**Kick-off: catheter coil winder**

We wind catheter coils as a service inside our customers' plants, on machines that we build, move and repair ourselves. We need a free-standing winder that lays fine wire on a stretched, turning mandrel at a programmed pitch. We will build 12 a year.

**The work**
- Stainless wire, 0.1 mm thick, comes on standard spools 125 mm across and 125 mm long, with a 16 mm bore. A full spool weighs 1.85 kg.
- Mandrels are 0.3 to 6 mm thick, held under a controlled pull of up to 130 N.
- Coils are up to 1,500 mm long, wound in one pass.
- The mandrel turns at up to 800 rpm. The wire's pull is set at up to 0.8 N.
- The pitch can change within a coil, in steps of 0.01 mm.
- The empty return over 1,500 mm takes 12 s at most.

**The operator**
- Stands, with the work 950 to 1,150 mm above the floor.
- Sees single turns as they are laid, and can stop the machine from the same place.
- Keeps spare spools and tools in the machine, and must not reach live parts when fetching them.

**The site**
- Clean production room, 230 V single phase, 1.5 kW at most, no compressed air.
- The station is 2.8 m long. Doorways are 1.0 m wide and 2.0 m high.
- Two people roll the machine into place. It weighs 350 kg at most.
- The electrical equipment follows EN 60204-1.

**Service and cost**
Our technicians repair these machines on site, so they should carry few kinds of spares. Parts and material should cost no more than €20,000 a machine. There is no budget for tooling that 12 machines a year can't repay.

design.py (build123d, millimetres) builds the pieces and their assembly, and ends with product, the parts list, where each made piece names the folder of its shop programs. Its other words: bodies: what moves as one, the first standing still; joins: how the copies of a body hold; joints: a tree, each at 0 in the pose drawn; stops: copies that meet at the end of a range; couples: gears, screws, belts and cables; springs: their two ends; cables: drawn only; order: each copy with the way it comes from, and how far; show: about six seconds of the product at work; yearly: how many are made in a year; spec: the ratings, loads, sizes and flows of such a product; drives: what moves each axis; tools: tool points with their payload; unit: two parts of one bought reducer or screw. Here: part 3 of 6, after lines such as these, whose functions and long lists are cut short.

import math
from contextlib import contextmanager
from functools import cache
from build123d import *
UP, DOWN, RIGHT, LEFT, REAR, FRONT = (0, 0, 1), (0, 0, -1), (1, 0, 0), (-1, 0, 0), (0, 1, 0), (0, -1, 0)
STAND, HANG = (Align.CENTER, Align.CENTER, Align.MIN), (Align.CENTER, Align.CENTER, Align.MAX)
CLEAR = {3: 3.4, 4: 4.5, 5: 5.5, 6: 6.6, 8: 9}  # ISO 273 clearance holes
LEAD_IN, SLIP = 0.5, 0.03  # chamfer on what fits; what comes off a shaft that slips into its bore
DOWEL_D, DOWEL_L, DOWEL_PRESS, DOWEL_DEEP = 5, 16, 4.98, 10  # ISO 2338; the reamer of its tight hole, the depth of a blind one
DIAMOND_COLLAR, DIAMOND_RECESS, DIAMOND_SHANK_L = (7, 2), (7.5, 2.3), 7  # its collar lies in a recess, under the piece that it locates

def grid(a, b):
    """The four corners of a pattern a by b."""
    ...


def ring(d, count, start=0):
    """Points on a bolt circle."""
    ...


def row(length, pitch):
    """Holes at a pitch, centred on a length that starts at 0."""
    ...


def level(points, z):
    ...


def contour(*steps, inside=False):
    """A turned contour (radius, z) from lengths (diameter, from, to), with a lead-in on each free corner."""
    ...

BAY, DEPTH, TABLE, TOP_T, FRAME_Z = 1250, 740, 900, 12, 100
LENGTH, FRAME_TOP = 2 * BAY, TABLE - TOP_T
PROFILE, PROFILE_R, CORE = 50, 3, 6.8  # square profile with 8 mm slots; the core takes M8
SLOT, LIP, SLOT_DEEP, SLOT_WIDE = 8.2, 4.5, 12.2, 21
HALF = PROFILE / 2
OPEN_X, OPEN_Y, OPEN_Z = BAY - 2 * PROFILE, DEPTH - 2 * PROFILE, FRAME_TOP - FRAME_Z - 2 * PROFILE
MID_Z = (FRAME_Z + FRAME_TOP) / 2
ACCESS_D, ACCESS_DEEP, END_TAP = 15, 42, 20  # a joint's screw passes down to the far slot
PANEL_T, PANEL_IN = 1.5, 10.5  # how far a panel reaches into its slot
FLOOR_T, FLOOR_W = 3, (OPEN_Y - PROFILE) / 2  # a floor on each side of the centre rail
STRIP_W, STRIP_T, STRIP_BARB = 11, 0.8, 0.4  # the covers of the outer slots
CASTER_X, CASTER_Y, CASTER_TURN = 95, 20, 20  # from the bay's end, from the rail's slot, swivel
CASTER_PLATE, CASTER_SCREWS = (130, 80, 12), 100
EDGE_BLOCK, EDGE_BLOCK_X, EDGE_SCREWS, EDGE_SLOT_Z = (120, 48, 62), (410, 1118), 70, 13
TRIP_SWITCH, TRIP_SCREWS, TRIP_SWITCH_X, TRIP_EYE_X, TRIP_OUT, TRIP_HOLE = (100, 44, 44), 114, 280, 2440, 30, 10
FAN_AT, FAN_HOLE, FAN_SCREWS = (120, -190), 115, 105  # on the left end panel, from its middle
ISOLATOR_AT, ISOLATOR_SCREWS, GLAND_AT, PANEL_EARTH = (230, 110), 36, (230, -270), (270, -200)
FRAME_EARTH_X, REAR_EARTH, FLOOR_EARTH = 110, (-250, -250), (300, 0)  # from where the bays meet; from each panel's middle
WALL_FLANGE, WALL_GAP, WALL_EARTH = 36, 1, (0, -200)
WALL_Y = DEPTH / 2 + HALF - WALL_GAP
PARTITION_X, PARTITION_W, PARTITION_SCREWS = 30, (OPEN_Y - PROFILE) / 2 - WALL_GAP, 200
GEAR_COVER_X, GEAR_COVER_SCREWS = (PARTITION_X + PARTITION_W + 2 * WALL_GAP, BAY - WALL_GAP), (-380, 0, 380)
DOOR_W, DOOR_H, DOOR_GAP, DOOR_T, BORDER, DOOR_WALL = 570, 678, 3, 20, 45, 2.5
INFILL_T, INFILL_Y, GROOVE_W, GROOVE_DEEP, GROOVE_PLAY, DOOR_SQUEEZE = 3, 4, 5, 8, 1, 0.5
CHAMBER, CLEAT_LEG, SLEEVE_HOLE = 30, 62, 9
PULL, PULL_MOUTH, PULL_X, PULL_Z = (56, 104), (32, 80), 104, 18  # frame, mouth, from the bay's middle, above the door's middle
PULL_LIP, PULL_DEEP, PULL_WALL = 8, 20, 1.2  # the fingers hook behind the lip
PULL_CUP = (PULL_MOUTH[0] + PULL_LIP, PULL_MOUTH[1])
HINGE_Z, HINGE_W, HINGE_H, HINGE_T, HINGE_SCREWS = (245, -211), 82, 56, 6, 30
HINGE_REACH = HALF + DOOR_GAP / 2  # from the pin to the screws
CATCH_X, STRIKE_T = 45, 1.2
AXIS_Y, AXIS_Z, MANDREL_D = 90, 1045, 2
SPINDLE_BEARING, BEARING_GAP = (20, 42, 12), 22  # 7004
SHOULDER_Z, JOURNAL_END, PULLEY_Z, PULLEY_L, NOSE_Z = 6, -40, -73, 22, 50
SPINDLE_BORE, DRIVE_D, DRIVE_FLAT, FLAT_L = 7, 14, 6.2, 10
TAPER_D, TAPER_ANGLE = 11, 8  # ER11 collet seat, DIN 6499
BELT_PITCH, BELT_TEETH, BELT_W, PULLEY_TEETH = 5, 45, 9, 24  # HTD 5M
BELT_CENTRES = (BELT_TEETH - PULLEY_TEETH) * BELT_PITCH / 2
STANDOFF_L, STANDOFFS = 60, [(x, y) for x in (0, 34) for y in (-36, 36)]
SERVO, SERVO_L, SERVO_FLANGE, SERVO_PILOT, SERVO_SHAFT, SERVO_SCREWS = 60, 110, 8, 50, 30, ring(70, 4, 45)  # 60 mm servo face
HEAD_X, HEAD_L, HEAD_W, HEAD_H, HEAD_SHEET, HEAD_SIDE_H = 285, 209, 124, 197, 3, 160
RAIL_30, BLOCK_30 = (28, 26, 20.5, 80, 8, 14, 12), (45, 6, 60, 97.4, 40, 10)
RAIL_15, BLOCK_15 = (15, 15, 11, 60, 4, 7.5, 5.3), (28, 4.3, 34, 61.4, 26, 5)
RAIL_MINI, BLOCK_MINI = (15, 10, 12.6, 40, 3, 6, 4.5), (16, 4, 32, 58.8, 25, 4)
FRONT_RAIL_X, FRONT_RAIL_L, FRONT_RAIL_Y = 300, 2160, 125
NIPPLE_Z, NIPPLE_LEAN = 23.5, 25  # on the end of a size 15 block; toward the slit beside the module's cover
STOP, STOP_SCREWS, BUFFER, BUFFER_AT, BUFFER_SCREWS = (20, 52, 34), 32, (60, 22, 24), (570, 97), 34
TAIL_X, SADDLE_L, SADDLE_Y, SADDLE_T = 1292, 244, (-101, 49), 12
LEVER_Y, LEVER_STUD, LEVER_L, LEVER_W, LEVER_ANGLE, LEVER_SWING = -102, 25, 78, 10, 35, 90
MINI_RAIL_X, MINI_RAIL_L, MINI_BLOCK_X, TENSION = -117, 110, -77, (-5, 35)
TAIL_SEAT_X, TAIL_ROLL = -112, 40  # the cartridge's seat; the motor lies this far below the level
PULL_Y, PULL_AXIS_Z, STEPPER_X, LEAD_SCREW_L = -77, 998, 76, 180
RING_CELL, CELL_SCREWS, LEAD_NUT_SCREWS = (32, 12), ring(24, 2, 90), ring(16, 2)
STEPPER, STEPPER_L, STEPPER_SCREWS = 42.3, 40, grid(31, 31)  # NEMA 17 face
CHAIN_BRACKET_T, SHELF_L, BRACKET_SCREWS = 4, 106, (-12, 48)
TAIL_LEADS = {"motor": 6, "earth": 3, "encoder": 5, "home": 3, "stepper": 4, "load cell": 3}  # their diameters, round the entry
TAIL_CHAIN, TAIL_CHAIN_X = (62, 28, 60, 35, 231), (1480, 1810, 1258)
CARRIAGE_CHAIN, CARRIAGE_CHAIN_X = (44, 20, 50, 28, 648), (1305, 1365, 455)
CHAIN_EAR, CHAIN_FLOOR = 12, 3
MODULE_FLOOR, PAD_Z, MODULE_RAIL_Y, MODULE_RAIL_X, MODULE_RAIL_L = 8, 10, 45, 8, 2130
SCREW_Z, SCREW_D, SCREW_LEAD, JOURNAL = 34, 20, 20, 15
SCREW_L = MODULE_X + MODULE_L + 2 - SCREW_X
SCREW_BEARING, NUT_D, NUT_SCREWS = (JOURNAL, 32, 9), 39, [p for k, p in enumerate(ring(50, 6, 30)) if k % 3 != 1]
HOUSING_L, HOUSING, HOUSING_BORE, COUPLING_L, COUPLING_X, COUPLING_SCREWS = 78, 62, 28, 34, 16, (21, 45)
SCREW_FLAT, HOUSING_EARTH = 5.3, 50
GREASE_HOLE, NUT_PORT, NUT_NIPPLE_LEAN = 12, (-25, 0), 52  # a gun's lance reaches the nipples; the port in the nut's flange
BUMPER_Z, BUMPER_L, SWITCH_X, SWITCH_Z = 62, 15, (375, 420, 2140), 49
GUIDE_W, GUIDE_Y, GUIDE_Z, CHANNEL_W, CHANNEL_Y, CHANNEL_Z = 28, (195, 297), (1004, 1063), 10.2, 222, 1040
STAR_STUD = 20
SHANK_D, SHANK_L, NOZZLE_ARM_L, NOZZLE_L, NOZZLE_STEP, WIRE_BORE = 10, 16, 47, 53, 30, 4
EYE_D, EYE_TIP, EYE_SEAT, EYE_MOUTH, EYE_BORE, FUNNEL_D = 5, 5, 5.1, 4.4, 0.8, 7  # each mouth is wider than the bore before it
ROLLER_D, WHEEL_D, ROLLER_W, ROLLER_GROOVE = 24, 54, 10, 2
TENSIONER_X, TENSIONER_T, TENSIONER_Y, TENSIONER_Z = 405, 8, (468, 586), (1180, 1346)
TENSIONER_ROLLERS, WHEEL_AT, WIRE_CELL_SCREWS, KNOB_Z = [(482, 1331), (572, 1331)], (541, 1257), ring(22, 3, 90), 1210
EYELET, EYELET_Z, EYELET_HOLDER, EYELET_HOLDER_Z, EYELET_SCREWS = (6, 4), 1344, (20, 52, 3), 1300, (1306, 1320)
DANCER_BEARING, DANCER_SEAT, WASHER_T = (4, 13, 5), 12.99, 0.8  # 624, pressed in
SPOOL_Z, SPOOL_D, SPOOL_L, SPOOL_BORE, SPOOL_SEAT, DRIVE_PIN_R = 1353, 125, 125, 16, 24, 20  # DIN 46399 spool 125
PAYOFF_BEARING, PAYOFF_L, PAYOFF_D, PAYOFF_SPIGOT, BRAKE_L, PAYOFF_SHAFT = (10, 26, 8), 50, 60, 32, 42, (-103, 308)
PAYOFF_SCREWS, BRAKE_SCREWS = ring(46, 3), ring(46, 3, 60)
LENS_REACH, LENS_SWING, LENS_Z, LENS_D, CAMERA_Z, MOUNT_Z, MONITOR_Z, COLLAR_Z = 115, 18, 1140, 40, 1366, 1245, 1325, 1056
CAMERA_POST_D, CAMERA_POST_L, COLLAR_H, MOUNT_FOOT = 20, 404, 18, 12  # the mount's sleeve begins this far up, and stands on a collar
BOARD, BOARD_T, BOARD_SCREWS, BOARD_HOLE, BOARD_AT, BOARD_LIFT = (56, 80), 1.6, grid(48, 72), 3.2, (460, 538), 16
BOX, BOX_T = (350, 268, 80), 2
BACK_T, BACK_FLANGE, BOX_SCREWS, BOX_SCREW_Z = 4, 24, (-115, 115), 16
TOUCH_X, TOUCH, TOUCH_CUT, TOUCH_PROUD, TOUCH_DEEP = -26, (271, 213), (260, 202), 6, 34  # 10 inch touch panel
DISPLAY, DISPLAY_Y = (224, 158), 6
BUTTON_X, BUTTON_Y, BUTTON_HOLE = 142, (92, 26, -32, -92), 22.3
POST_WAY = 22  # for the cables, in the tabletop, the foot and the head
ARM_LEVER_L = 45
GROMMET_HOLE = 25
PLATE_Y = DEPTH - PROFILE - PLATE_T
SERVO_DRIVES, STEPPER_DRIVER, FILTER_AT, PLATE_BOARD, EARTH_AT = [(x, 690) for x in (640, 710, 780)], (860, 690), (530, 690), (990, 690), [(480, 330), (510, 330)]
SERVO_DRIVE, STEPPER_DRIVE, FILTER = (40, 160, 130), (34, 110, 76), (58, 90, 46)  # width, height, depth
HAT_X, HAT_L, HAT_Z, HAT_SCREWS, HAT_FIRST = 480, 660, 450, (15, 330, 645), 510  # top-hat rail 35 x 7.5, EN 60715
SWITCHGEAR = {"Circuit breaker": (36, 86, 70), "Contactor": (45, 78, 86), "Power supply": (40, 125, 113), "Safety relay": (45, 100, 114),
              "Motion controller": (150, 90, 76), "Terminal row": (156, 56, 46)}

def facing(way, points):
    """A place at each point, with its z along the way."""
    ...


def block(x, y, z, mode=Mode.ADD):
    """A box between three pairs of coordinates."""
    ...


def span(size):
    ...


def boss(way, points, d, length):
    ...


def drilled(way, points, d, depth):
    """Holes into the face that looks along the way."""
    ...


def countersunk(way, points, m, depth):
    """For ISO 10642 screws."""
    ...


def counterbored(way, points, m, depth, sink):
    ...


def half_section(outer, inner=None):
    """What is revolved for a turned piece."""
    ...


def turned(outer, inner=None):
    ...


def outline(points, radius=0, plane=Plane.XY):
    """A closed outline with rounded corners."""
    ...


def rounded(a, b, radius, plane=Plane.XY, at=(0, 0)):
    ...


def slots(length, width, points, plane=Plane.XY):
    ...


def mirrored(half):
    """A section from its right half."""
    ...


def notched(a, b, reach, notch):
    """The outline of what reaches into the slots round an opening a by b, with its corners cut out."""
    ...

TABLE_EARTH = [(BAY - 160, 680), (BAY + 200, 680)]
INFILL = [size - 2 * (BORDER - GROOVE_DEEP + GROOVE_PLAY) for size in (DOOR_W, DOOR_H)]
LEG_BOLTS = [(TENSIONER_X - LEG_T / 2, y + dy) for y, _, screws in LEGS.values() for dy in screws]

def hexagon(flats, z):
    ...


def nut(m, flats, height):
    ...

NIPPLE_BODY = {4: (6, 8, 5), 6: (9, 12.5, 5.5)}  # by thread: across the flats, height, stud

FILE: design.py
@cache
def make_drive_pin():
    with BuildPart() as pin:  # ISO 8752
        revolve(half_section(contour((6, 0, 20)), [(1.8, 0), (1.8, 20)]), Axis.Z)
        block((0, 3), span(0.6), (0, 20), Mode.SUBTRACT)
    return pin.part


@cache
def make_hammer_nut():
    """The profile's face is z = 0, its slot runs along x. Two round corners let it turn a quarter; the square ones then meet the slot's walls."""
    width, length = SLOT - 0.4, SLOT_WIDE - 0.4
    with BuildPart() as hammer:
        with BuildSketch(Plane.XY.offset(-LIP)):
            Circle(length / 2)
            with Locations((-width / 4, length / 4), (width / 4, -length / 4)):
                Rectangle(width / 2, length / 2)
            Rectangle(width, length, mode=Mode.INTERSECT)
        extrude(amount=-5)
        boss(UP, [(0, 0, -LIP)], width, 3)
        Hole(3)
    return hammer.part


@cache
def make_slot_cover(length):
    """Lies on the profile's face along x; its two legs snap behind the slot's lips."""
    leg = SLOT / 2 - 0.05
    half = [(STRIP_W / 2 - 1, STRIP_T), (STRIP_W / 2, 0), (leg, 0), (leg, -LIP), (SLOT / 2 + STRIP_BARB, -LIP), (leg - 0.5, -LIP - 2), (leg - 0.8, -LIP - 2), (leg - 0.8, -0.4)]
    with BuildPart() as strip:
        extrude(outline(mirrored(half), plane=Plane.YZ), length, dir=RIGHT)
    return strip.part


@cache
def make_profile_cap():
    with BuildPart() as cap:
        extrude(rounded(PROFILE, PROFILE, PROFILE_R), 2.5)
        boss(DOWN, [(0, 0, 0)], CORE + 0.04, 10)  # its pin has crush ribs 0.4 high
        drilled(UP, [(0, 0, 2.5)], 24, 1.2)
        boss(UP, [(0, 0, 0)], 19, 2.5)
        drilled(UP, [(0, 0, 2.5)], 8, 2)
    return cap.part


def gasket(a, b, t=PANEL_T):
    """As fitted: its wedge is sold a sixth thicker."""
    with BuildPart() as strip:  # cushions a panel's edge and wedges it against the slot's lip
        extrude(outline(notched(a, b, SLOT_DEEP, 0.5)), SLOT, dir=UP)
        extrude(outline(notched(a, b, PANEL_IN, 0.5)), t, dir=UP, mode=Mode.SUBTRACT)
        block(span(a - 3), span(b - 3), (0, SLOT), Mode.SUBTRACT)
    return strip.part


@cache
def make_rear_gasket():
    return gasket(OPEN_X, OPEN_Z)


@cache
def make_floor_gasket():
    return gasket(OPEN_X, FLOOR_W, FLOOR_T)


@cache
def make_end_gasket():
    return gasket(OPEN_Y, OPEN_Z)


@cache
def make_door_gasket():
    with BuildPart() as strip:  # cushions the infill's edge and presses it to the front of its groove
        block(*[span(size + 2 * GROOVE_PLAY) for size in INFILL], (0, GROOVE_W + DOOR_SQUEEZE))
        block(*[span(size) for size in INFILL], (0, INFILL_T), Mode.SUBTRACT)
        block(span(DOOR_W - 2 * BORDER), span(DOOR_H - 2 * BORDER), (0, 2 * GROOVE_W), Mode.SUBTRACT)
    return strip.part


CASTER_H, CASTER_FOOT_X, CASTER_WHEEL_X = FRAME_Z - CASTER_PLATE[2], 12, -46


@cache
def make_caster_body():
    with BuildPart() as body:
        loft([rounded(a, b, r, Plane.XY.offset(z), (x, 0)) for a, b, r, x, z in ((74, 66, 26, -4, -10), (98, 78, 32, -5, -38), (112, 86, 36, -4, -72))])
        block((-70, -17), span(31), (-80, -26), Mode.SUBTRACT)  # the wheel's fork
        block((-6, 70), span(100), (-46, -21), Mode.SUBTRACT)  # the thumbwheel's window
        drilled(DOWN, [(CASTER_FOOT_X, 0, -72)], 52, 12)
    return body.part


@cache
def make_caster_gear():
    """Swivel and stem, levelling foot and wheel."""
    with BuildPart() as gear:
        boss(DOWN, [(0, 0, 0)], 60, 10)
        boss(UP, [(0, 0, 0)], 12, CASTER_PLATE[2])
        block((-6, 26), span(52), (-46, -40))
        block((-6, -2), span(66), (-46, -21))
        boss(UP, [(CASTER_FOOT_X, 0, -CASTER_H)], 50, 30)
        boss(REAR, [(CASTER_WHEEL_X, -14.5, 30 - CASTER_H)], 56, 29)
        boss(UP, [(CASTER_FOOT_X, 0, -60)], 14, 20)
        boss(UP, [(0, 0, -22)], 10, 13)
        block((CASTER_WHEEL_X, 0), span(12), (-72, -62))
    return gear.part


@cache
def make_caster_shell():
    with BuildPart() as shell:
        add(make_caster_body())
        add(make_caster_gear(), mode=Mode.SUBTRACT)
    return shell.part


@cache
def make_caster_thumbwheel():
    with BuildPart() as wheel:
        boss(UP, [(20, 0, -40)], 42, 14)
        drilled(UP, [(20 + x, y, -26) for x, y in ring(44, 12)], 6, 14)
    return wheel.part


@cache
def make_corner_cleat():
    a, b = DOOR_WALL, DOOR_WALL + CHAMBER
    with BuildPart() as cleat:
        block((a, CLEAT_LEG), (a, DOOR_T - a), (a, b))
        block((a, b), (a, DOOR_T - a), (a, CLEAT_LEG))
        drilled(FRONT, [(x, a, z) for x, z in ((17, 17), (46, 17), (17, 46))], 20, DOOR_T)
    return cleat.part


@cache
def make_flush_pull():
    """Its lip is on the side of x."""
    cup = (PULL_LIP / 2, 0)
    with BuildPart() as pull:
        extrude(rounded(*PULL, 4), 2.5)
        chamfer(pull.edges().group_by(Axis.Z)[-1], 1.5)
        extrude(rounded(*PULL_CUP, 4, at=cup), -PULL_DEEP)
        for side in (-1, 1):  # barbs behind the infill
            edge = cup[0] + side * PULL_CUP[0] / 2
            barb = [(edge - side * 0.5, -INFILL_T), (edge + side * 0.65, -INFILL_T), (edge - side * 0.5, -INFILL_T - 6)]
            extrude(outline(barb, plane=Plane.XZ), 10, both=True)
        extrude(rounded(*[size - 2 * PULL_WALL for size in PULL_MOUTH], 3), 2.5, mode=Mode.SUBTRACT)
        extrude(rounded(*[size - 2 * PULL_WALL for size in PULL_CUP], 3, at=cup), PULL_WALL - PULL_DEEP, mode=Mode.SUBTRACT)
    return pull.part


def hinge_leaf(side, knuckles, reliefs):
    """The pin is z; the leaf lies on y = HINGE_T."""
    with BuildPart() as leaf:
        extrude(rounded(HINGE_W / 2, HINGE_H, 3, Plane.XZ, (side * HINGE_W / 4, 0)), -HINGE_T)
        for z0, z1 in reliefs:
            drilled(UP, [(0, 0, z1)], 2 * HINGE_T + 0.6, z1 - z0)
        for z0, z1 in knuckles:
            boss(UP, [(0, 0, z0)], 2 * HINGE_T, z1 - z0)
        countersunk(FRONT, [(side * HINGE_REACH, 0, z) for z in span(HINGE_SCREWS)], 6, HINGE_T)
    return leaf.part


@cache
def make_hinge_frame_leaf():
    with BuildPart() as leaf:
        add(hinge_leaf(-1, [(-HINGE_H / 2, -14), (14, HINGE_H / 2)], [(-14, 14)]))
        Cylinder(3, HINGE_H)
    return leaf.part


@cache
def make_hinge_door_leaf():
    with BuildPart() as leaf:
        add(hinge_leaf(1, [(-13.95, 13.95)], [(-HINGE_H / 2, -13.95), (13.95, HINGE_H / 2)]))
        Hole(3.04)
    return leaf.part


@cache
def make_door_catch():
    """From its screw in the top rail's lower slot."""
    with BuildPart() as catch:
        block(span(76), (-14, 16), (-4, 0))
        for side in (-1, 1):
            block((side * 12, side * 38), (DOOR_T + STRIKE_T - HALF, 16), (-24, -4))
            block((side * 16, side * 36), span(8), (0, 2))
        countersunk(DOWN, [(0, 0, -4)], 6, 4)
    return catch.part


@cache
def make_strike_plate():
    with BuildPart() as strike:
        block(span(76), (0, STRIKE_T), span(14))
    return strike.part


def raceway(land, width, play):
    return [(land + play, 0.3 * width), (land + play - 1, 0.4 * width), (land + play - 1, 0.6 * width), (land + play, 0.7 * width)]


def inner_ring(bore, outside, width):
    land = (bore + 0.34 * (outside - bore)) / 2
    return turned([(land, 0), *raceway(land, width, 0), (land, width)], contour((bore, 0, width), inside=True))


def outer_ring(bore, outside, width):
    """With the balls and both shields."""
    rim, land = outside / 2 - 0.14 * (outside - bore), (bore + 0.34 * (outside - bore)) / 2
    inside = [(land + SLIP, 0.4), *raceway(land, width, SLIP), (land + SLIP, width - 0.4)]
    return turned(contour((outside, 0, width)), [(rim, 0), (rim, 0.4), *inside, (rim, width - 0.4), (rim, width)])


@cache
def make_spindle_bearing_inner():
    return inner_ring(*SPINDLE_BEARING)


@cache
def make_spindle_bearing_outer():
    return outer_ring(*SPINDLE_BEARING)


@cache
def make_thrust_bearing_inner():
    return inner_ring(*SCREW_BEARING)


@cache
def make_thrust_bearing_outer():
    return outer_ring(*SCREW_BEARING)


make_floating_bearing_inner, make_floating_bearing_outer = make_thrust_bearing_inner, make_thrust_bearing_outer


@cache
def make_payoff_bearing_inner():
    return inner_ring(*PAYOFF_BEARING)


@cache
def make_payoff_bearing_outer():
    return outer_ring(*PAYOFF_BEARING)


@cache
def make_dancer_bearing_inner():
    return inner_ring(*DANCER_BEARING)


@cache
def make_dancer_bearing_outer():
    return outer_ring(*DANCER_BEARING)


def lock_nut(thread, d, height):
    with BuildPart() as body:
        revolve(half_section(contour((d, 0, height)), [(thread / 2, 0), (thread / 2, height)]), Axis.Z)
        with PolarLocations(d / 2, 4):
            Box(3, 4, height, align=STAND, mode=Mode.SUBTRACT)
    return body.part


@cache
def make_spindle_lock_nut():
    return lock_nut(20, 32, 10)


@cache
def make_screw_lock_nut():
    return lock_nut(JOURNAL, 25, 8)


@cache
def make_collet():
    """ER11, from the spindle's nose."""
    rise, grip = math.tan(math.radians(TAPER_ANGLE)), MANDREL_D / 2 - 0.02
    with BuildPart() as collet:
        revolve(half_section([(TAPER_D / 2 - 13 * rise, -13), (TAPER_D / 2, 0), (TAPER_D / 2, 2), (4, 5)], [(grip, -13), (grip, 5)]), Axis.Z)
        for z, turn in ((-10, 0), (-16, 45)):  # slit from both ends in turn
            with Locations(Pos(0, 0, z) * Rot(Z=turn)), PolarLocations(3, 4):
                Box(6, 0.3, 18, align=STAND, mode=Mode.SUBTRACT)
    return collet.part


@cache
def make_collet_nut():
    with BuildPart() as body:
        revolve(half_section(contour((19, -7, 6)), [(7, -7), (7, 2), (TAPER_D / 2, 2), (4, 5), (4, 6)]), Axis.Z)
        for side in (-1, 1):
            block((side * 8.5, side * 10), span(19), (1, 6), Mode.SUBTRACT)
    return body.part


@cache
def make_mandrel():
    with BuildPart() as mandrel:
        Cylinder(MANDREL_D / 2, TAIL_X + TAIL_SEAT_X - HEAD_X - 40, align=STAND)
    return mandrel.part


PULLEY_R, PULLEY_HUB, BELT_LAND = PULLEY_TEETH * BELT_PITCH / (2 * math.pi), 8, 0.57


@cache
def make_motor_pulley():
    """Without flanges, so that it slides into the belt."""
    with BuildPart() as pulley:
        boss(UP, [(0, 0, PULLEY_HUB)], 2 * (PULLEY_R - BELT_LAND), PULLEY_L - PULLEY_HUB)
        with BuildSketch(Plane.XY.offset(PULLEY_HUB)), PolarLocations(PULLEY_R - BELT_LAND, PULLEY_TEETH):
            SlotOverall(4.4, 3.3)
        extrude(amount=PULLEY_L, mode=Mode.SUBTRACT)
        boss(UP, [(0, 0, 0)], 27, PULLEY_HUB)
        Hole(DRIVE_D / 2)
        drilled(RIGHT, [(14, 0, PULLEY_HUB / 2)], 4, 14)
    return pulley.part


@cache
def make_pulley():
    with BuildPart() as pulley:
        add(make_motor_pulley())
        boss(UP, [(0, 0, PULLEY_HUB), (0, 0, PULLEY_L - 1.5)], 42, 1.5)
        Hole(DRIVE_D / 2)
    return pulley.part


def on_belt(s, out):
    """The point s along the belt from above the first pulley, and so far outside its pitch line."""
    half = BELT_TEETH * BELT_PITCH / 2
    turn, s = (1, s) if s < half else (-1, s - half)
    a = max(s - BELT_CENTRES, 0) / PULLEY_R
    x, y = min(s, BELT_CENTRES) - BELT_CENTRES / 2 + (PULLEY_R + out) * math.sin(a), (PULLEY_R + out) * math.cos(a)
    return BELT_CENTRES / 2 + turn * x, turn * y


@cache
def make_timing_belt():
    tooth = [(-1.7, 0), (-1, 1.6), (0, 2), (1, 1.6), (1.7, 0)]
    inside = [on_belt((k + 0.5) * BELT_PITCH + u, -BELT_LAND - deep) for k in range(BELT_TEETH) for u, deep in tooth]
    with BuildPart() as belt:
        extrude(slots(BELT_CENTRES + 2 * PULLEY_R + 2.4, 2 * PULLEY_R + 2.4, [(BELT_CENTRES / 2, 0)]), BELT_W / 2, both=True)
        extrude(outline(inside), BELT_W, both=True, mode=Mode.SUBTRACT)
    return belt.part


SERVO_PLUGS = [(-10, -SERVO / 2 - 6, -58), (10, -SERVO / 2 - 6, -96)]  # power, encoder


@cache
def make_servo_case():
    with BuildPart() as case:
        extrude(rounded(SERVO, SERVO, 2), -SERVO_L)
        for x, y in SERVO_SCREWS:  # room for the screws' heads and their key
            block((x - math.copysign(5, x), 2 * x), (y - math.copysign(5, y), 2 * y), (-SERVO_L, -SERVO_FLANGE), Mode.SUBTRACT)
        drilled(UP, level(SERVO_SCREWS, 0), CLEAR[5], SERVO_FLANGE)
        boss(UP, [(0, 0, 0)], SERVO_PILOT - SLIP, 3)
        drilled(UP, [(0, 0, 3)], DRIVE_D + 0.06, 43)
        with Locations(*SERVO_PLUGS):
            Box(16, 12, 20)
    return case.part


@cache
def make_servo_shaft():
    with BuildPart() as shaft:
        revolve(half_section(contour((DRIVE_D, -40, SERVO_SHAFT))), Axis.Z)
        block((DRIVE_FLAT, DRIVE_D), span(DRIVE_D), (8, SERVO_SHAFT), Mode.SUBTRACT)
    return shaft.part


def standoff(m, flats, length, stud):
    with BuildPart() as spacer:
        extrude(hexagon(flats, 0), length)
        boss(DOWN, [(0, 0, 0)], m, stud)
        drilled(UP, [(0, 0, length)], m, stud + 3)
    return spacer.part


@cache
def make_motor_standoff():
    return standoff(5, 10, STANDOFF_L, 8)


@cache
def make_board_standoff():
    return standoff(3, 5.5, BOARD_LIFT, 6)


def rail_section(rail, play=0):
    w, n, h = rail[0] / 2 + play, rail[2] / 2 + play, rail[1]
    return outline(mirrored([(w, -play), (w, 0.45 * h), (n, 0.58 * h), (n, 0.68 * h), (w, 0.8 * h), (w, 0.95 * h + play), (w - 0.05 * h, h + play)]), plane=Plane.YZ)


def profile_rail(rail, length):
    _, height, _, pitch, m, bore, sink = rail
    with BuildPart() as bar:
        extrude(rail_section(rail), length, dir=RIGHT)
        drilled(UP, [(x, 0, height) for x in row(length, pitch)], CLEAR[m], height)
        drilled(UP, [(x, 0, height) for x in row(length, pitch)], bore, sink)
    return bar.part


def rail_block(rail, size):
    top, gap, width, length, pattern, deep = size
    with BuildPart() as body:
        block(span(0.72 * length), span(width), (gap, top))
        block(span(length), span(width - 1), (gap, top - 1))
        extrude(rail_section(rail, 0.04), length, both=True, mode=Mode.SUBTRACT)
        drilled(UP, level(grid(pattern, pattern), top), rail[4], deep)
    return body.part


@cache
def make_front_rail():
    return profile_rail(RAIL_30, FRONT_RAIL_L)


@cache
def make_front_rail_block():
    return rail_block(RAIL_30, BLOCK_30)

@cache
def make_module_rail():
    return profile_rail(RAIL_15, MODULE_RAIL_L)


BLOCK_PORT = (BLOCK_15[3] / 2, 0, NIPPLE_Z)


@cache
def make_module_rail_block():
    with BuildPart() as body:
        add(rail_block(RAIL_15, BLOCK_15))
        drilled(RIGHT, [BLOCK_PORT], 4, NIPPLE_BODY[4][2])
    return body.part


@cache
def make_tension_rail():
    return profile_rail(RAIL_MINI, MINI_RAIL_L)


@cache
def make_tension_rail_block():
    return rail_block(RAIL_MINI, BLOCK_MINI)


@cache
def make_rail_buffer():
    with BuildPart() as buffer:
        extrude(rounded(*BUFFER[:2], 4), BUFFER[2])
        counterbored(UP, [(x, 0, BUFFER[2]) for x in span(BUFFER_SCREWS)], 6, BUFFER[2], 9)
    return buffer.part


def flat_lever(length):
    """Pulled outward, its handle turns freely on the stud and is set to the best angle."""
    with BuildPart() as lever:
        revolve(half_section([(3.2, -LEVER_STUD), (4, 1 - LEVER_STUD), (4, 0), (7, 0), (7, 4), (9, 4), (9, 20), (7, 22)]), Axis.Z)
        extrude(rounded(length, 10, 1.5, Plane.XZ, (length / 2, 15)), LEVER_W / 2, both=True)
    return lever.part


@cache
def make_clamp_lever():
    return flat_lever(LEVER_L)


@cache
def make_arm_lever():
    return flat_lever(ARM_LEVER_L)


@cache
def make_ring_load_cell():
    d, t = RING_CELL
    with BuildPart() as cell:
        revolve(half_section(contour((d, 0, t)), [(5, 0), (5, t)]), Axis.Z)
        drilled(DOWN, level(CELL_SCREWS, 0), 3, 6)
        drilled(UP, level(LEAD_NUT_SCREWS, t), 3, 6)
    return cell.part


@cache
def make_stepper_case():
    with BuildPart() as case:
        Box(STEPPER, STEPPER, STEPPER_L, align=HANG)
        chamfer(case.edges().filter_by(Axis.Z), 4.5)
        boss(UP, [(0, 0, 0)], 22, 2)
        drilled(UP, [(0, 0, 2)], 8.06, 32)
        drilled(UP, level(STEPPER_SCREWS, 0), 3, 4.5)
        block(span(16), (STEPPER / 2, STEPPER / 2 + 6), (-38, -29))
    return case.part


@cache
def make_stepper_screw():
    return turned(contour((8, -30, LEAD_SCREW_L)))


@cache
def make_stepper_nut():
    with BuildPart() as body:
        revolve(half_section([(11, 0), (11, 3.5), (5.1, 3.5), (5.1, 15)], [(4, 0), (4, 15)]), Axis.Z)
        drilled(UP, level(LEAD_NUT_SCREWS, 3.5), 3.5, 3.5)
    return body.part


def grommet(t):
    r = GROMMET_HOLE / 2
    return turned([(r + 0.6, -t - 2), (r + 0.6, -t), (r, -t), (r, 0), (r + 3, 0), (r + 2, 2)], [(r - 2.5, -t - 2), (r - 2.5, 2)])


@cache
def make_table_grommet():
    return grommet(TOP_T)


ENTRY_HOLES = dict(zip(TAIL_LEADS, ring(14, len(TAIL_LEADS), -30)))


@cache
def make_cable_entry():
    """Split, so that it closes round cables that have their plugs, and grips them."""
    r, t = GROMMET_HOLE / 2 - 0.05, CHAIN_BRACKET_T
    with BuildPart() as entry:
        revolve(half_section([(r - 0.5, -t - 3), (r + 0.5, -t), (r, -t), (r, 0), (15, 0), (15, 8), (13, 10)], [(r - 1.2, -t - 3), (r - 1.2, 5), (0, 5), (0, 10)]), Axis.Z)
        with PolarLocations(r, 6):
            Box(4, 2, t + 3, align=HANG, mode=Mode.SUBTRACT)
        for lead, at in ENTRY_HOLES.items():
            drilled(UP, [(*at, 10)], TAIL_LEADS[lead] + 0.1, 5)
    return entry.part


@cache
def make_back_grommet():
    return grommet(BACK_T)


@cache
def make_partition_grommet():
    return grommet(PANEL_T)


@cache
def make_post_bush():
    return turned([(POST_WAY / 2 + 0.3, -8), (POST_WAY / 2 + 0.3, 0), (14, 0), (13, 2)], [(8.5, -8), (8.5, 2)])


@cache
def make_home_switch():
    """From its screw; it looks along y at the tension rail's block."""
    with BuildPart() as switch:
        block(span(12), (-7, 20), (0, 7))
        block(span(12), (8, 20), (0, 12))
        drilled(UP, [(0, 0, 7)], CLEAR[3], 7)
    return switch.part


def drag_chain(chain, ends):
    """From the middle of its bend."""
    width, height, radius, pitch, _ = chain
    low, high = ends[1] - ends[0], ends[1] - ends[2]

    def band(inset):
        out, inn = radius + height / 2 - inset, radius - height / 2 + inset
        with BuildSketch(Plane.XZ) as side:
            with BuildLine():
                Polyline((0, -out), (-low, -out), (-low, -inn), (0, -inn))
                Polyline((0, out), (-high, out), (-high, inn), (0, inn))
                for r in (out, inn):
                    ThreePointArc((0, -r), (r, 0), (0, r))
            make_face()
        return side.sketch

    count = round(math.pi * radius / pitch)
    pins = [Pos(-k * pitch, 0, z) * Rot(Y=turn) for run, z, turn in ((low, -radius, 180), (high, radius, 0)) for k in range(1, int((run - pitch) / pitch))]
    pins += [Rot(Y=180 * k / count) * Pos(0, 0, radius) for k in range(count + 1)]
    with BuildPart() as links:
        extrude(band(0), width / 2, both=True)
        extrude(band(CHAIN_FLOOR), width / 2 - 5, both=True, mode=Mode.SUBTRACT)
        with Locations(*pins):  # windows between the cross bars, and the gaps between the side plates
            Box(0.45 * pitch, width - 10, height + 4, mode=Mode.SUBTRACT)
            with Locations((0, 0, height / 2), (0, 0, -height / 2)):
                Box(3, width, height / 2, mode=Mode.SUBTRACT)
        with Locations((-high, 0, radius - height / 2 - CHAIN_FLOOR)):
            add(end_link(width))
    return links.part


def end_link(width):
    with BuildPart() as link:
        block((0, 2 * CHAIN_EAR), span(width + 2 * CHAIN_EAR), (0, CHAIN_FLOOR))
        drilled(UP, [(CHAIN_EAR, y, CHAIN_FLOOR) for y in span(width + CHAIN_EAR)], CLEAR[4], CHAIN_FLOOR)
    return link.part


def chain_anchor(chain):
    """The fixed end link, with a cheek on each side of the lower run."""
    width, height = chain[:2]
    with BuildPart() as anchor:
        add(end_link(width))
        for side in (-1, 1):
            block((0, 2 * CHAIN_EAR), (side * (width / 2 + 0.1), side * (width / 2 + 2)), (0, height))
    return anchor.part


@cache
def make_tail_chain_anchor():
    return chain_anchor(TAIL_CHAIN)


@cache
def make_carriage_chain_anchor():
    return chain_anchor(CARRIAGE_CHAIN)


@cache
def make_tail_chain():
    return drag_chain(TAIL_CHAIN, TAIL_CHAIN_X)


@cache
def make_carriage_chain():
    return drag_chain(CARRIAGE_CHAIN, CARRIAGE_CHAIN_X)


@cache
def make_ball_screw():
    groove = SCREW_L + SCREW_BEARING[2]
    with BuildPart() as shaft:  # sold with its ends machined
        revolve(half_section([(5.5, -60), (6, -59.5), (6, -40), (7.5, -40), (7.5, 0), (SCREW_D / 2, 0), (SCREW_D / 2, SCREW_L), (7.5, SCREW_L), (7.5, groove),
                              (7.15, groove), (7.15, groove + 1.1), (7.5, groove + 1.1), (7.5, SCREW_L + 12.5), (7, SCREW_L + 13)]), Axis.Z)
        block(span(12), (SCREW_FLAT, 6), (-60, -44), Mode.SUBTRACT)  # for the coupling's set screw
    return shaft.part


@cache
def make_ball_nut():
    with BuildPart() as body:
        revolve(half_section(contour((NUT_D - SLIP, -37, 0), (62, 0, 10)), [(SCREW_D / 2, -37), (SCREW_D / 2, 10)]), Axis.Z)
        block(span(70), span(46), span(100), Mode.INTERSECT)
        drilled(UP, level(NUT_SCREWS, 10), CLEAR[5], 10)
        drilled(UP, [(*NUT_PORT, 10)], 6, NIPPLE_BODY[6][2])
    return body.part


@cache
def make_circlip():
    with BuildPart() as clip:  # DIN 471
        revolve(half_section([(9.6, 0), (9.6, 1)], [(7.15, 0), (7.15, 1)]), Axis.Z)
        block((0, 12), span(2), (0, 1), Mode.SUBTRACT)
    return clip.part


@cache
def make_coupling():
    bellows = [p for z in range(10, 24, 4) for p in ((12.5, z), (10.5, z + 1), (10.5, z + 2), (12.5, z + 3))]
    with BuildPart() as coupling:
        revolve(half_section([(12.5, 0), *bellows, (12.5, COUPLING_L)], [(DRIVE_D / 2, 0), (DRIVE_D / 2, 16), (6, 16), (6, COUPLING_L)]), Axis.Z)
        drilled(RIGHT, [(12.5, 0, x - COUPLING_X) for x in COUPLING_SCREWS], 4, 12.5)
    return coupling.part


@cache
def make_module_bumper():
    return turned([(2, -8), (2, 0), (7.5, 0), (7.5, BUMPER_L - 2), (5.5, BUMPER_L)])


@cache
def make_limit_switch():
    with BuildPart() as switch:
        block((-12, 16), (0, 8), span(10))
        countersunk(REAR, [(-6, 8, 0)], 3, 8)
    return switch.part


def roller(d):
    r, w = d / 2, ROLLER_W / 2 - 1
    return turned([(r - 0.5, -w), (r, 0.5 - w), (r, -2.5), (r - ROLLER_GROOVE, -0.3), (r - ROLLER_GROOVE, 0.3), (r, 2.5), (r, w - 0.5), (r - 0.5, w)],
                  [(8.5, -w), (8, 1 - w), (3.53, 1 - w), (3.53, -1.03), (5.53, -1.03), (5.53, 1.03), (3.53, 1.03), (3.53, w - 1), (8, w - 1), (8.5, w)])


@cache
def make_roller():
    return roller(ROLLER_D)


@cache
def make_measuring_wheel():
    return roller(WHEEL_D)


@cache
def make_roller_race():
    return turned([(3.5, -ROLLER_W / 2), (3.5, -1), (5.5, -1), (5.5, 1), (3.5, 1), (3.5, ROLLER_W / 2)], [(2.05, -ROLLER_W / 2), (2.05, ROLLER_W / 2)])


make_wheel_race = make_roller_race


@cache
def make_wire_load_cell():
    with BuildPart() as cell:
        revolve(half_section(contour((30, -32, 0), (8, 0, TENSIONER_T + 0.5))), Axis.Z)
        drilled(UP, [(0, 0, TENSIONER_T + 0.5)], 4, 9)
        drilled(UP, level(WIRE_CELL_SCREWS, 0), 3, 7)
    return cell.part


@cache
def make_wire_knob():
    with BuildPart() as knob:
        revolve(half_section([(2, -7), (2, 0), (3, 0), (3, 17)]), Axis.Z)
        with Locations((0, 0, 24)):
            Sphere(11)
    return knob.part


@cache
def make_cable_peg():
    return turned([(2.5, -8), (2.5, 0), (4, 0), (4, 12), (6.5, 16), (6.5, 26), (3, 36)])


@cache
def make_carbide_eye():
    back = NOZZLE_STEP - NOZZLE_L
    return turned([(EYE_D / 2, back), (EYE_D / 2, 1 - EYE_TIP), (1.5, 0)], [(EYE_MOUTH / 2, back), (EYE_BORE / 2, -2), (EYE_BORE / 2, 0)])


@cache
def make_eyelet():
    r, length = EYELET[0] / 2 - 0.05, EYELET[1]
    return turned([(r, -length), (r, 0), (r + 1, 0), (r + 1, 1.5)], [(2, -length), (1.3, -3.2), (1, -2), (1, -1), (1.5, 0.5), (3, 1.5)])


@cache
def make_approach_sensor():
    return turned(contour((8, -GUIDE_W - 3, 0), (12, 0, 4), (8, 4, 10)))


def star_knob(m, stud, d):
    with BuildPart() as knob:
        revolve(half_section([(0.4 * m, -stud), (m / 2, 0.1 * m - stud), (m / 2, 0), (d / 4, 0), (d / 4, 7), (d / 2, 9), (d / 2, 15), (d / 2 - 2, 17)]), Axis.Z)
        drilled(UP, level(ring(d + 3, 6), 17), d / 3, 10)
    return knob.part


@cache
def make_star_knob():
    return star_knob(6, STAR_STUD, 28)


BRAKE_Z = -PAYOFF_L - BRAKE_L


@cache
def make_brake_case():
    with BuildPart() as case:
        revolve(half_section(contour((PAYOFF_D, BRAKE_Z, -PAYOFF_L), (25.95, -PAYOFF_L, 4 - PAYOFF_L)), [(7.53, BRAKE_Z), (7.53, -PAYOFF_L), (11, -PAYOFF_L), (11, 4 - PAYOFF_L)]), Axis.Z)
        counterbored(DOWN, level(BRAKE_SCREWS, BRAKE_Z), 4, BRAKE_L, 5)
    return case.part


@cache
def make_brake_rotor():
    with BuildPart() as rotor:
        revolve(half_section(contour((22, PAYOFF_SHAFT[0], BRAKE_Z - 0.1), (15, BRAKE_Z - 0.1, 4 - PAYOFF_L)), [(5, PAYOFF_SHAFT[0]), (5, 4 - PAYOFF_L)]), Axis.Z)
        drilled(RIGHT, [(11, 0, PAYOFF_SHAFT[0] + 5)], 5, 11)
    return rotor.part


SPOOL_FLANGE, BARREL_D, PACK_D = 12, 80, 100


@cache
def make_spool():
    r, bore, f, end = SPOOL_D / 2, SPOOL_BORE / 2, SPOOL_FLANGE, SPOOL_L
    with BuildPart() as spool:
        revolve(half_section([(20, 0), (28, 0), (30, 4), (r - 8, 4), (r - 6, 0), (r - 2, 0), (r, 2), (r, f), (BARREL_D / 2, f), (BARREL_D / 2, end - f), (r, end - f), (r, end - 2), (r - 2, end),
                              (r - 6, end), (r - 8, end - 4), (30, end - 4), (28, end)], [(bore + 1.5, 0), (bore, 1.5), (bore, end - 1.5), (bore + 1.5, end)]), Axis.Z)
        drilled(DOWN, [(-DRIVE_PIN_R, 0, 0)], 7, 14)
    return spool.part


@cache
def make_wire_pack():
    return turned([(PACK_D / 2, SPOOL_FLANGE), (PACK_D / 2, SPOOL_L - SPOOL_FLANGE)], [(BARREL_D / 2, SPOOL_FLANGE), (BARREL_D / 2, SPOOL_L - SPOOL_FLANGE)])


@cache
def make_post_collar():
    with BuildPart() as collar:
        revolve(half_section(contour((36, 0, COLLAR_H)), [(CAMERA_POST_D / 2 + 0.02, 0), (CAMERA_POST_D / 2 + 0.02, COLLAR_H)]), Axis.Z)
        drilled(LEFT, [(-18, 0, COLLAR_H / 2)], 6, 18)
    return collar.part


@cache
def make_focus_mount():
    """From the post, x toward the lens."""
    with BuildPart() as mount:
        extrude(rounded(46, 44, 8, Plane.XY.offset(MOUNT_FOOT), (1, 0)), 70 - MOUNT_FOOT)
        extrude(rounded(46, 50, 5, Plane.XY.offset(-6), (45, 0)), 66)
        boss(FRONT, [(46, 46, 32)], 16, 92)
        for way in (FRONT, REAR):
            boss(way, [(46, way[1] * 28, 32)], 42, 20)
        block((50, LENS_REACH - 20), span(30), (-20, -6))
        boss(UP, [(LENS_REACH, 0, -20)], LENS_D + 14, 14)
        drilled(UP, [(0, 0, 70)], CAMERA_POST_D + 0.1, 70)
        drilled(UP, [(LENS_REACH, 0, -6)], LENS_D + 0.1, 14)
        drilled(LEFT, [(-22, 0, 40)], 6, 22)
        drilled(RIGHT, [(LENS_REACH + LENS_D / 2 + 7, 0, -13)], 4, 14)
    return mount.part


@cache
def make_zoom_lens():
    seat_z, top = MOUNT_Z - 6 - LENS_Z, CAMERA_Z - LENS_Z
    return turned(contour((LENS_D, 0, seat_z), (44, seat_z, seat_z + 6), (36, seat_z + 6, seat_z + 40), (30, seat_z + 40, top), (25.4, top, top + 4)))


@cache
def make_ring_light():
    with BuildPart() as light:
        revolve(half_section([(46, 0), (48, 2), (48, 12), (29, 18), (29, 28)], [(32, 0), (LENS_D / 2 + 0.02, 8), (LENS_D / 2 + 0.02, 28)]), Axis.Z)
        drilled(FRONT, [(0, -29, 23)], 4, 16)
    return light.part


CAMERA_PLUGS = [(-8, -12, 68), (8, 10, 68)]


@cache
def make_camera():
    with BuildPart() as camera:
        extrude(rounded(44, 44, 6), 52)
        drilled(DOWN, [(0, 0, 0)], 25.4, 8)  # C mount
        boss(DOWN, CAMERA_PLUGS, 10, 16)
    return camera.part


@cache
def make_microscope_monitor():
    """From the camera post."""
    face = Plane((-48, -42, 4), x_dir=RIGHT, z_dir=(0, -math.cos(math.radians(11)), -math.sin(math.radians(11))))
    with BuildPart() as monitor:
        boss(UP, [(0, 0, 0)], 38, 22)
        block(span(20), (-44, 0), (4, 20))
        extrude(rounded(150, 112, 6, face, (0, 56)), 12)
        extrude(rounded(134, 92, 1, face.offset(12), (0, 58)), -1, mode=Mode.SUBTRACT)
        drilled(UP, [(0, 0, 22)], CAMERA_POST_D + 0.1, 22)
        drilled(REAR, [(0, 19, 11)], 6, 19)
    return monitor.part


@cache
def make_touch_panel():
    with BuildPart() as case:
        extrude(rounded(*TOUCH, 5), TOUCH_PROUD)
        extrude(rounded(TOUCH_CUT[0] - 1, TOUCH_CUT[1] - 1, 2), -TOUCH_DEEP)
        extrude(rounded(DISPLAY[0] + 2.4, DISPLAY[1] + 2.4, 1, Plane.XY.offset(TOUCH_PROUD), (0, DISPLAY_Y)), -2, mode=Mode.SUBTRACT)
        drilled(DOWN, level(grid(180, TOUCH_CUT[1] - 20), -TOUCH_DEEP), 4, 10)
    return case.part


@cache
def make_touch_glass():
    with BuildPart() as glass:
        extrude(rounded(*DISPLAY, 1, Plane.XY.offset(TOUCH_PROUD - 2), (0, DISPLAY_Y)), 1.5)
    return glass.part


@cache
def make_panel_clamp():
    """From its screw in the panel's back; its foot bears on the box."""
    with BuildPart() as clamp:
        block(span(16), (-7, 18), (-3, 0))
        block(span(16), (15, 18), (0, TOUCH_DEEP - BOX_T))
        Hole(CLEAR[4] / 2)
    return clamp.part


@cache
def make_stop_button():
    return turned([(11, -15), (11, 0), (14.5, 0), (14.5, 11), (9, 11), (9, 20), (20, 20), (20, 30), (17, 35), (9, 38)])


@cache
def make_stop_disc():
    return turned([(30, 0), (30, 1)], [(BUTTON_HOLE / 2, 0), (BUTTON_HOLE / 2, 1)])


@cache
def make_start_button():
    return turned([(11, -14), (11, 0), (14.5, 0), (14.5, 9), (13.5, 11), (12, 11), (12, 14), (11, 15)])


make_pause_button = make_start_button


@cache
def make_pull_switch():
    """x along its wire."""
    length, height, depth = TRIP_SWITCH
    with BuildPart() as switch:
        block(span(length), span(height), (0, depth - 8))
        boss(UP, [(-length / 4, 0, depth - 8)], 20, 8)  # its reset button
        block(span(TRIP_SCREWS + 14), span(12), (0, 6))
        drilled(UP, [(x, 0, 6) for x in span(TRIP_SCREWS)], CLEAR[5], 6)
    return switch.part


@cache
def make_pull_eye():
    with BuildPart() as eye:
        boss(DOWN, [(0, 0, 0)], 5, 10)
        boss(UP, [(0, 0, 0)], 8, TRIP_OUT - 6)
        boss(REAR, [(0, -3, TRIP_OUT)], 20, 6)
        drilled(REAR, [(0, 3, TRIP_OUT)], 10, 6)
    return eye.part


@cache
def make_selector():
    with BuildPart() as selector:
        revolve(half_section([(11, -14), (11, 0), (14.5, 0), (14.5, 9), (12, 13)]), Axis.Z)
        extrude(rounded(8, 26, 3), 27)
    return selector.part


@cache
def contact_block():
    with BuildPart() as contacts:  # with its fixing ring
        boss(DOWN, [(0, 0, 0)], 29, 14)
        block(span(22), span(38), (-45, -14))
        drilled(UP, [(0, 0, 0)], 22, 13)
    return contacts.part


make_stop_contacts = make_selector_contacts = make_start_contacts = make_pause_contacts = contact_block


def wall_unit(size, sockets):
    """A case that hangs on the electrical plate by two ears, with sockets (y) on its front."""
    width, height, depth = size
    with BuildPart() as case:
        extrude(rounded(width, height, 2), depth)
        block(span(width - 6), span(height + 26), (0, 3))
        drilled(UP, [(0, y, 3) for y in span(height + 14)], CLEAR[4], 3)
        with Locations(*[(0, y, depth) for y in sockets]):
            Box(width / 2, 24, 12, align=STAND)
    return case.part


DRIVE_SOCKETS = {"mains": 62, "motor": 31, "encoder": 0, "torque off": -31, "control": -62}


@cache
def make_servo_drive():
    return wall_unit(SERVO_DRIVE, DRIVE_SOCKETS.values())


@cache
def make_stepper_driver():
    return wall_unit(STEPPER_DRIVE, (34, 0, -34))


@cache
def make_mains_filter():
    return wall_unit(FILTER, (28, -28))


def hat_section(play=0):
    top = 7.5 + play
    return [(13.5 + play, 0), (13.5 + play, 6.5 - play), (17.5 + play, 6.5 - play), (17.5 + play, top)]


@cache
def make_top_hat_rail():
    with BuildPart() as rail:
        extrude(outline(mirrored([*hat_section(), (12.5, 7.5), (12.5, 1)]), plane=Plane.YZ), HAT_L, dir=RIGHT)
        drilled(UP, [(x, 0, 1) for x in HAT_SCREWS], CLEAR[4], 1)
    return rail.part


def rail_unit(width, height, depth):
    """A case that hooks over the top-hat rail, with terminals along both front edges."""
    count = max(int(width // 12), 1)
    with BuildPart() as case:
        block(span(width), span(height), (5, depth - 12))
        block(span(width), span(min(45, height - 22)), (depth - 12, depth))
        extrude(outline(mirrored(hat_section(0.02)), plane=Plane.YZ), width, both=True, mode=Mode.SUBTRACT)
        drilled(UP, [(x - width / 2, y, depth - 12) for x in row(width, width / count) for y in span(height - 11)], 5, 4)
    return case.part


@cache
def make_switchgear(name):
    return rail_unit(*SWITCHGEAR[name])


@cache
def make_rail_end_clamp():
    with BuildPart() as clamp:
        block(span(9), span(44), (5, 20))
        extrude(outline(mirrored(hat_section(0.02)), plane=Plane.YZ), 9, both=True, mode=Mode.SUBTRACT)
        drilled(UP, [(0, 15, 20)], 4, 12.6)
    return clamp.part


@cache
def make_fan():
    with BuildPart() as fan:
        extrude(rounded(120, 120, 6), 25)
        drilled(UP, [(0, 0, 25)], FAN_HOLE, 25)
        drilled(UP, level(grid(FAN_SCREWS, FAN_SCREWS), 25), CLEAR[4], 25)
        boss(UP, [(0, 0, 2)], 44, 23)
        with Locations((0, 0, 23.5)):
            Box(116, 6, 3)
        with PolarLocations(38, 7), Locations(Pos(0, 0, 12) * Rot(X=35)):
            Box(36, 28, 1.5)
    return fan.part


def grille(t, gap):
    with BuildPart() as guard:
        extrude(rounded(124, 124, 8), t)
        extrude(slots(92, gap, [(0, y) for y in range(-45, 46, 9)]), t, mode=Mode.SUBTRACT)
        drilled(UP, level(grid(FAN_SCREWS, FAN_SCREWS), t), CLEAR[4], t)
    return guard.part


@cache
def make_fan_filter():
    return grille(8, 5)


@cache
def make_fan_guard():
    return grille(3, 6.5)


@cache
def make_isolator_body():
    with BuildPart() as body:
        extrude(rounded(48, 48, 4), -58)
        drilled(UP, level(grid(ISOLATOR_SCREWS, ISOLATOR_SCREWS), 0), 4, 10)
        drilled(UP, [(0, 0, 0)], 6, 12)
    return body.part


@cache
def make_isolator_handle():
    with BuildPart() as handle:
        extrude(rounded(64, 64, 5), 4)
        boss(UP, [(0, 0, 0)], 36, 14)
        extrude(rounded(10, 44, 4), 30)
        boss(DOWN, [(0, 0, 0)], 6, 12)
        drilled(UP, level(grid(ISOLATOR_SCREWS, ISOLATOR_SCREWS), 4), CLEAR[4], 4)
    return handle.part


@cache
def make_mains_gland():
    with BuildPart() as gland:
        revolve(half_section([(10, -9), (10, 0), (12, 0), (12, 22), (8, 27)]), Axis.Z)
        extrude(hexagon(25, 0), 5)
        Hole(4.5)
    return gland.part


@cache
def make_mains_plug():
    with BuildPart() as plug:  # CEE 7/7
        revolve(half_section([(6, 0), (8, 20), (18.4, 34), (18.4, 56)]), Axis.Z)
        boss(UP, [(x, 0, 56) for x in span(19)], 4.8, 19)
    return plug.part


@cache
def make_gland_nut():
    return nut(20, 26, 5)


# ======== Where each copy stands, what carries it, and the order in which it goes in

PLACES, STANDARD, BODIES, JOINS, ORDER = {}, {}, {"frame": []}, [], []
open_steps, carrier = [ORDER], ["frame"]
SCREWS = {"Cap": "ISO4762", "Button": "ISO7380", "Countersunk": "ISO10642", "Set": "ISO4026"}
HERE, QUARTER_TURN = Location(), Rot(Z=-90)


def xyz(v):
    return [round(c, 4) + 0 for c in Vector(v)]


def world(v):
    """A point or a direction of the machine, as the machine stands."""
    return point(QUARTER_TURN, v)


def point(at, p=(0, 0, 0)):
    return xyz((at * Pos(*p)).position)


def heading(at, way=UP):
    return xyz((at * Pos(*way)).position - at.position)


def placed(piece, places, body=None):
    known = PLACES.setdefault(piece, [])
    names = [f"{piece}-{len(known) + k + 1}" for k in range(len(places))]
    known += [QUARTER_TURN * place for place in places]
    BODIES.setdefault(body or carrier[-1], []).extend(names)
    return names


def step(names, way, travel, **how):
    open_steps[-1].append({"put": names, **({"from": world(way), "travel": travel} if way else {}), **how})
    return list(names)


def fit(piece, places, way=None, travel=80, body=None, **how):
    """Copies of one piece go in from the way."""
    return step(placed(piece, places if isinstance(places, list) else [places], body), way, travel, **how)


def fit_unit(parts, at, way=None, travel=80):
    """The parts (piece, body) of one bought unit go in together."""
    return step([placed(piece, [at], body)[0] for piece, body in parts], way, travel)


def screws(kind, m, length, way, points, at=HERE, body=None, singly=False, room=3):
    piece = f"{kind} screw M{m}x{length}"
    STANDARD[piece] = {"bought": f"{SCREWS[kind]} M{m}x{length}", "finish": "stainless steel"}
    places = [at * place for place in facing(way, points)]
    for batch in [[place] for place in places] if singly else [places]:
        fit(piece, batch, heading(at, way), length + room, body)


def hammer_nuts(way, slot, points):
    """Each drops into its slot and turns a quarter."""
    for p in points:
        fit("Hammer nut", Plane(p, x_dir=slot, z_dir=way).location, way, 15, "frame", turn={"at": world(p), "axis": world(way), "angle": 90})


def join(how, firsts, seconds):
    JOINS.extend([a, b, how] for a, b in zip(firsts, seconds * len(firsts) if len(seconds) == 1 else seconds))


def fit_dowels(way, points, into, at=HERE, proud=DOWEL_L / 2):
    """Pressed into the face that looks along the way."""
    dowels = fit("Dowel", [at * place * Pos(0, 0, proud - DOWEL_L) for place in facing(way, points)], heading(at, way), 20)
    join("press", dowels, into)
    return dowels


def fit_dowel_pair(way, points, into, at=HERE, dowel="Dowel", deep=DOWEL_L / 2):
    """The round dowel locates a piece. The diamond pin, pressed in with its lands square to the line between the two, keeps it from turning."""
    first, second = (Vector(p) for p in points)
    for piece, p, sunk in ((dowel, first, deep), ("Diamond pin", second, DIAMOND_RECESS[1])):
        join("press", fit(piece, at * lying(p, way, second - first) * Pos(0, 0, -sunk), heading(at, way), 20), into)


STRIPS, TENSION_PINS, DANCER_PINS = set(), [], []


def cover_slot(member, way, start, end):
    """Between two points on the face that looks along the way."""
    run = Vector(end) - Vector(start)
    STRIPS.add(round(run.length))
    join("snap", fit(f"Slot cover {round(run.length)}", lying(start, way, run), way, 15), [member])


def between(start, end, taken):
    """What is left of a length beside the stretches that are taken."""
    marks = [start, *(mark for stretch in sorted(taken) for mark in stretch), end]
    return zip(marks[::2], marks[1::2])


@contextmanager
def aside(name, way=None, travel=200, **how):
    """What is put together on the bench and then goes in as one."""
    steps = []
    open_steps.append(steps)
    yield
    open_steps.pop()
    open_steps[-1].append({"group": name, "steps": steps})
    step(["@" + name], way, travel, **how)


@contextmanager
def carried_by(body):
    carrier.append(body)
    yield
    carrier.pop()


def lying(p, along, x_dir):
    return Plane(p, x_dir=x_dir, z_dir=along).location


def floor_at(x0, side):
    return Pos(x0 + BAY / 2, DEPTH / 2 + side * (PROFILE + FLOOR_W) / 2, FRAME_Z + HALF - SLOT / 2)


def rear_wall(x0):
    return lying((x0 + BAY / 2, DEPTH - HALF + SLOT / 2, MID_Z), FRONT, RIGHT)


def ladder(x0, z, outward):
    """The bottom or top frame of a bay; the access holes of the long rails face outward and away from the posts."""
    ends, front, rear = (x0 + HALF, x0 + BAY - HALF), (x0 + BAY / 2, HALF, z), (x0 + BAY / 2, DEPTH - HALF, z)
    grip, crosses = HALF - LIP, []
    rails = fit("Long rail", lying(front, Vector(FRONT).cross(Vector(outward)), FRONT))
    with aside(f"cross frame {x0} {z}", REAR):
        fit("Centre rail", lying((x0 + BAY / 2, DEPTH / 2, z), RIGHT, REAR))
        for way, x in zip((LEFT, RIGHT), ends):
            crosses += fit("Cross rail", lying((x, DEPTH / 2, z), REAR, way), way)
            screws("Button", 8, 20, way, [(x - way[0] * grip, DEPTH / 2, z)])
        if outward == DOWN:
            fit("Floor panel", floor_at(x0, -1), FRONT, FLOOR_W + 50)
            fit("Floor panel" if x0 else "Earthed floor panel", floor_at(x0, 1) * Rot(Z=180 * (x0 > 0)), REAR, FLOOR_W + 50)
    screws("Button", 8, 20, FRONT, [(x, HALF + grip, z) for x in ends])
    rails += fit("Long rail", lying(rear, Vector(REAR).cross(Vector(outward)), REAR), REAR)
    screws("Button", 8, 20, REAR, [(x, DEPTH - HALF - grip, z) for x in ends])
    return rails, crosses


LEFT_WALL = lying((HALF - SLOT / 2, DEPTH / 2, MID_Z), RIGHT, REAR)
RIGHT_WALL = lying((LENGTH - HALF + SLOT / 2, DEPTH / 2, MID_Z), LEFT, FRONT)


def build_bay(x0, outer):
    """outer: the way in which its closed end looks."""
    corners = [(x0 + x, y) for x in (HALF, BAY - HALF) for y in (HALF, DEPTH - HALF)]
    low, high, grip, middle = FRAME_Z + HALF, FRAME_TOP - HALF, HALF - LIP, x0 + BAY / 2
    end = LEFT_WALL if outer == LEFT else RIGHT_WALL
    rails, crosses = ladder(x0, low, DOWN)
    posts = fit("Post", [Pos(x, y, MID_Z) for x, y in corners], UP)
    screws("Button", 8, 20, DOWN, level(corners, low + grip))
    fit("Rear panel" if x0 else "Earthed rear panel", rear_wall(x0), UP, OPEN_Z + 50)
    fit("Left end panel" if outer == LEFT else "Right end panel", end, UP, OPEN_Z + 50)
    with aside(f"top frame {x0}", UP):
        top_rails, top_crosses = ladder(x0, high, UP)
    screws("Button", 8, 20, UP, level(corners, high - grip))
    for piece, at in (*(("Floor gasket", floor_at(x0, side)) for side in (-1, 1)), ("Rear gasket", rear_wall(x0)), ("End gasket", end)):
        fit(piece, at, in_place="threaded")  # four lengths of strip, rolled into the slots
    ends = [(middle + outer[0] * BAY / 2, y, z) for z in (low, high) for y in (HALF, DEPTH - HALF)]
    join("press", fit("Profile cap", [lying(p, outer, UP) for p in ends], outer, 20), rails + top_rails)
    for x in (x0 + CASTER_X, x0 + BAY - CASTER_X):
        for y, turn in ((HALF, 0), (DEPTH - HALF, 180)):
            plate = Pos(x, y, CASTER_H) * Rot(Z=turn)
            hammer_nuts(DOWN, RIGHT, [(x + dx, y, FRAME_Z) for dx in span(CASTER_SCREWS)])
            fit("Caster plate", plate, DOWN)
            screws("Countersunk", 6, 20, DOWN, [(dx, 0, 0) for dx in span(CASTER_SCREWS)], plate)
            caster = Pos(*point(plate, (0, CASTER_Y, 0))) * Rot(Z=CASTER_TURN)
            fit_unit([("Caster gear", None), ("Caster shell", None), ("Caster thumbwheel", None)], caster, DOWN, 20)
    return [(rails[0], crosses[outer == RIGHT], low), (top_rails[0], top_crosses[outer == RIGHT], high)], zip(posts, corners)


def cover_slots(x0, outer, frames, posts):
    """On a bay's front and its closed end; the strips stop short of the joints' holes, the edge blocks and the hinges."""
    face, (foot, head), clear = x0 + BAY / 2 * (1 + outer[0]), [MID_Z + z for z in span(OPEN_Z)], HALF + ACCESS_D / 2 + 2.5
    edge_blocks = [[x + dx for dx in span(EDGE_BLOCK[0] + 2)] for x in EDGE_BLOCK_X if x0 < x < x0 + BAY]
    for (rail, cross, z), taken in zip(frames, ([], edge_blocks)):
        cover_slot(cross, outer, (face, PROFILE, z), (face, DEPTH - PROFILE, z))
        for left, right in between(x0 + clear, x0 + BAY - clear, taken):
            cover_slot(rail, FRONT, (left, 0, z), (right, 0, z))
    for post, (x, y) in posts:
        if abs(x - face) == HALF:
            cover_slot(post, outer, (face, y, foot), (face, y, head))
        if y == HALF:
            for under, over in between(foot, head, [[MID_Z + z + dz for dz in span(HINGE_H)] for z in HINGE_Z]):
                cover_slot(post, FRONT, (x, 0, under), (x, 0, over))


def fit_board(at):
    fit("Board standoff", [at * Pos(x, y, 0) for x, y in BOARD_SCREWS], heading(at), 12)
    fit("Tension board", at * Pos(0, 0, BOARD_LIFT), heading(at), 40)


def on_plate(at):
    return lying((at[0], PLATE_Y, at[1]), FRONT, RIGHT)


def gear_row():
    """Where each unit stands on the top-hat rail, and where the row ends."""
    x, row_at = HAT_FIRST, {}
    for name, (width, _, _) in SWITCHGEAR.items():
        row_at[name], x = x + width / 2, x + width
    return row_at, x


GEAR_X, GEAR_END = gear_row()
PLUG_AT = (-70, 420, 18.4)


PLATE_LUGS = [on_plate(at) * Rot(Z=turn) for at, turn in zip(EARTH_AT, (180, 0))]
TABLE_LUGS = [lying(at, DOWN, FRONT) for at in level(TABLE_EARTH, FRAME_TOP)]
FRAME_LUGS = [lying((BAY + side * FRAME_EARTH_X, DEPTH / 2 + HALF, FRAME_TOP - HALF), REAR, (-side, 0, 0)) for side in (-1, 1)]
PANEL_LUG = LEFT_WALL * Pos(*PANEL_EARTH, PANEL_T) * Rot(Z=-90)
REAR_LUG, FLOOR_LUG = rear_wall(0) * Pos(*REAR_EARTH, PANEL_T), floor_at(0, 1) * Pos(*FLOOR_EARTH, FLOOR_T) * Rot(Z=180)
PARTITIONS = [lying((PARTITION_X + PARTITION_W / 2, WALL_Y, MID_Z), REAR, LEFT), lying((BAY + WALL_GAP, WALL_Y + WALL_GAP + PARTITION_W / 2, MID_Z), LEFT, FRONT)]
GEAR_COVER = lying((sum(GEAR_COVER_X) / 2, WALL_Y, MID_Z), REAR, LEFT)
WALL_LUG = Pos(*WALL_EARTH, 0) * Rot(Z=90)
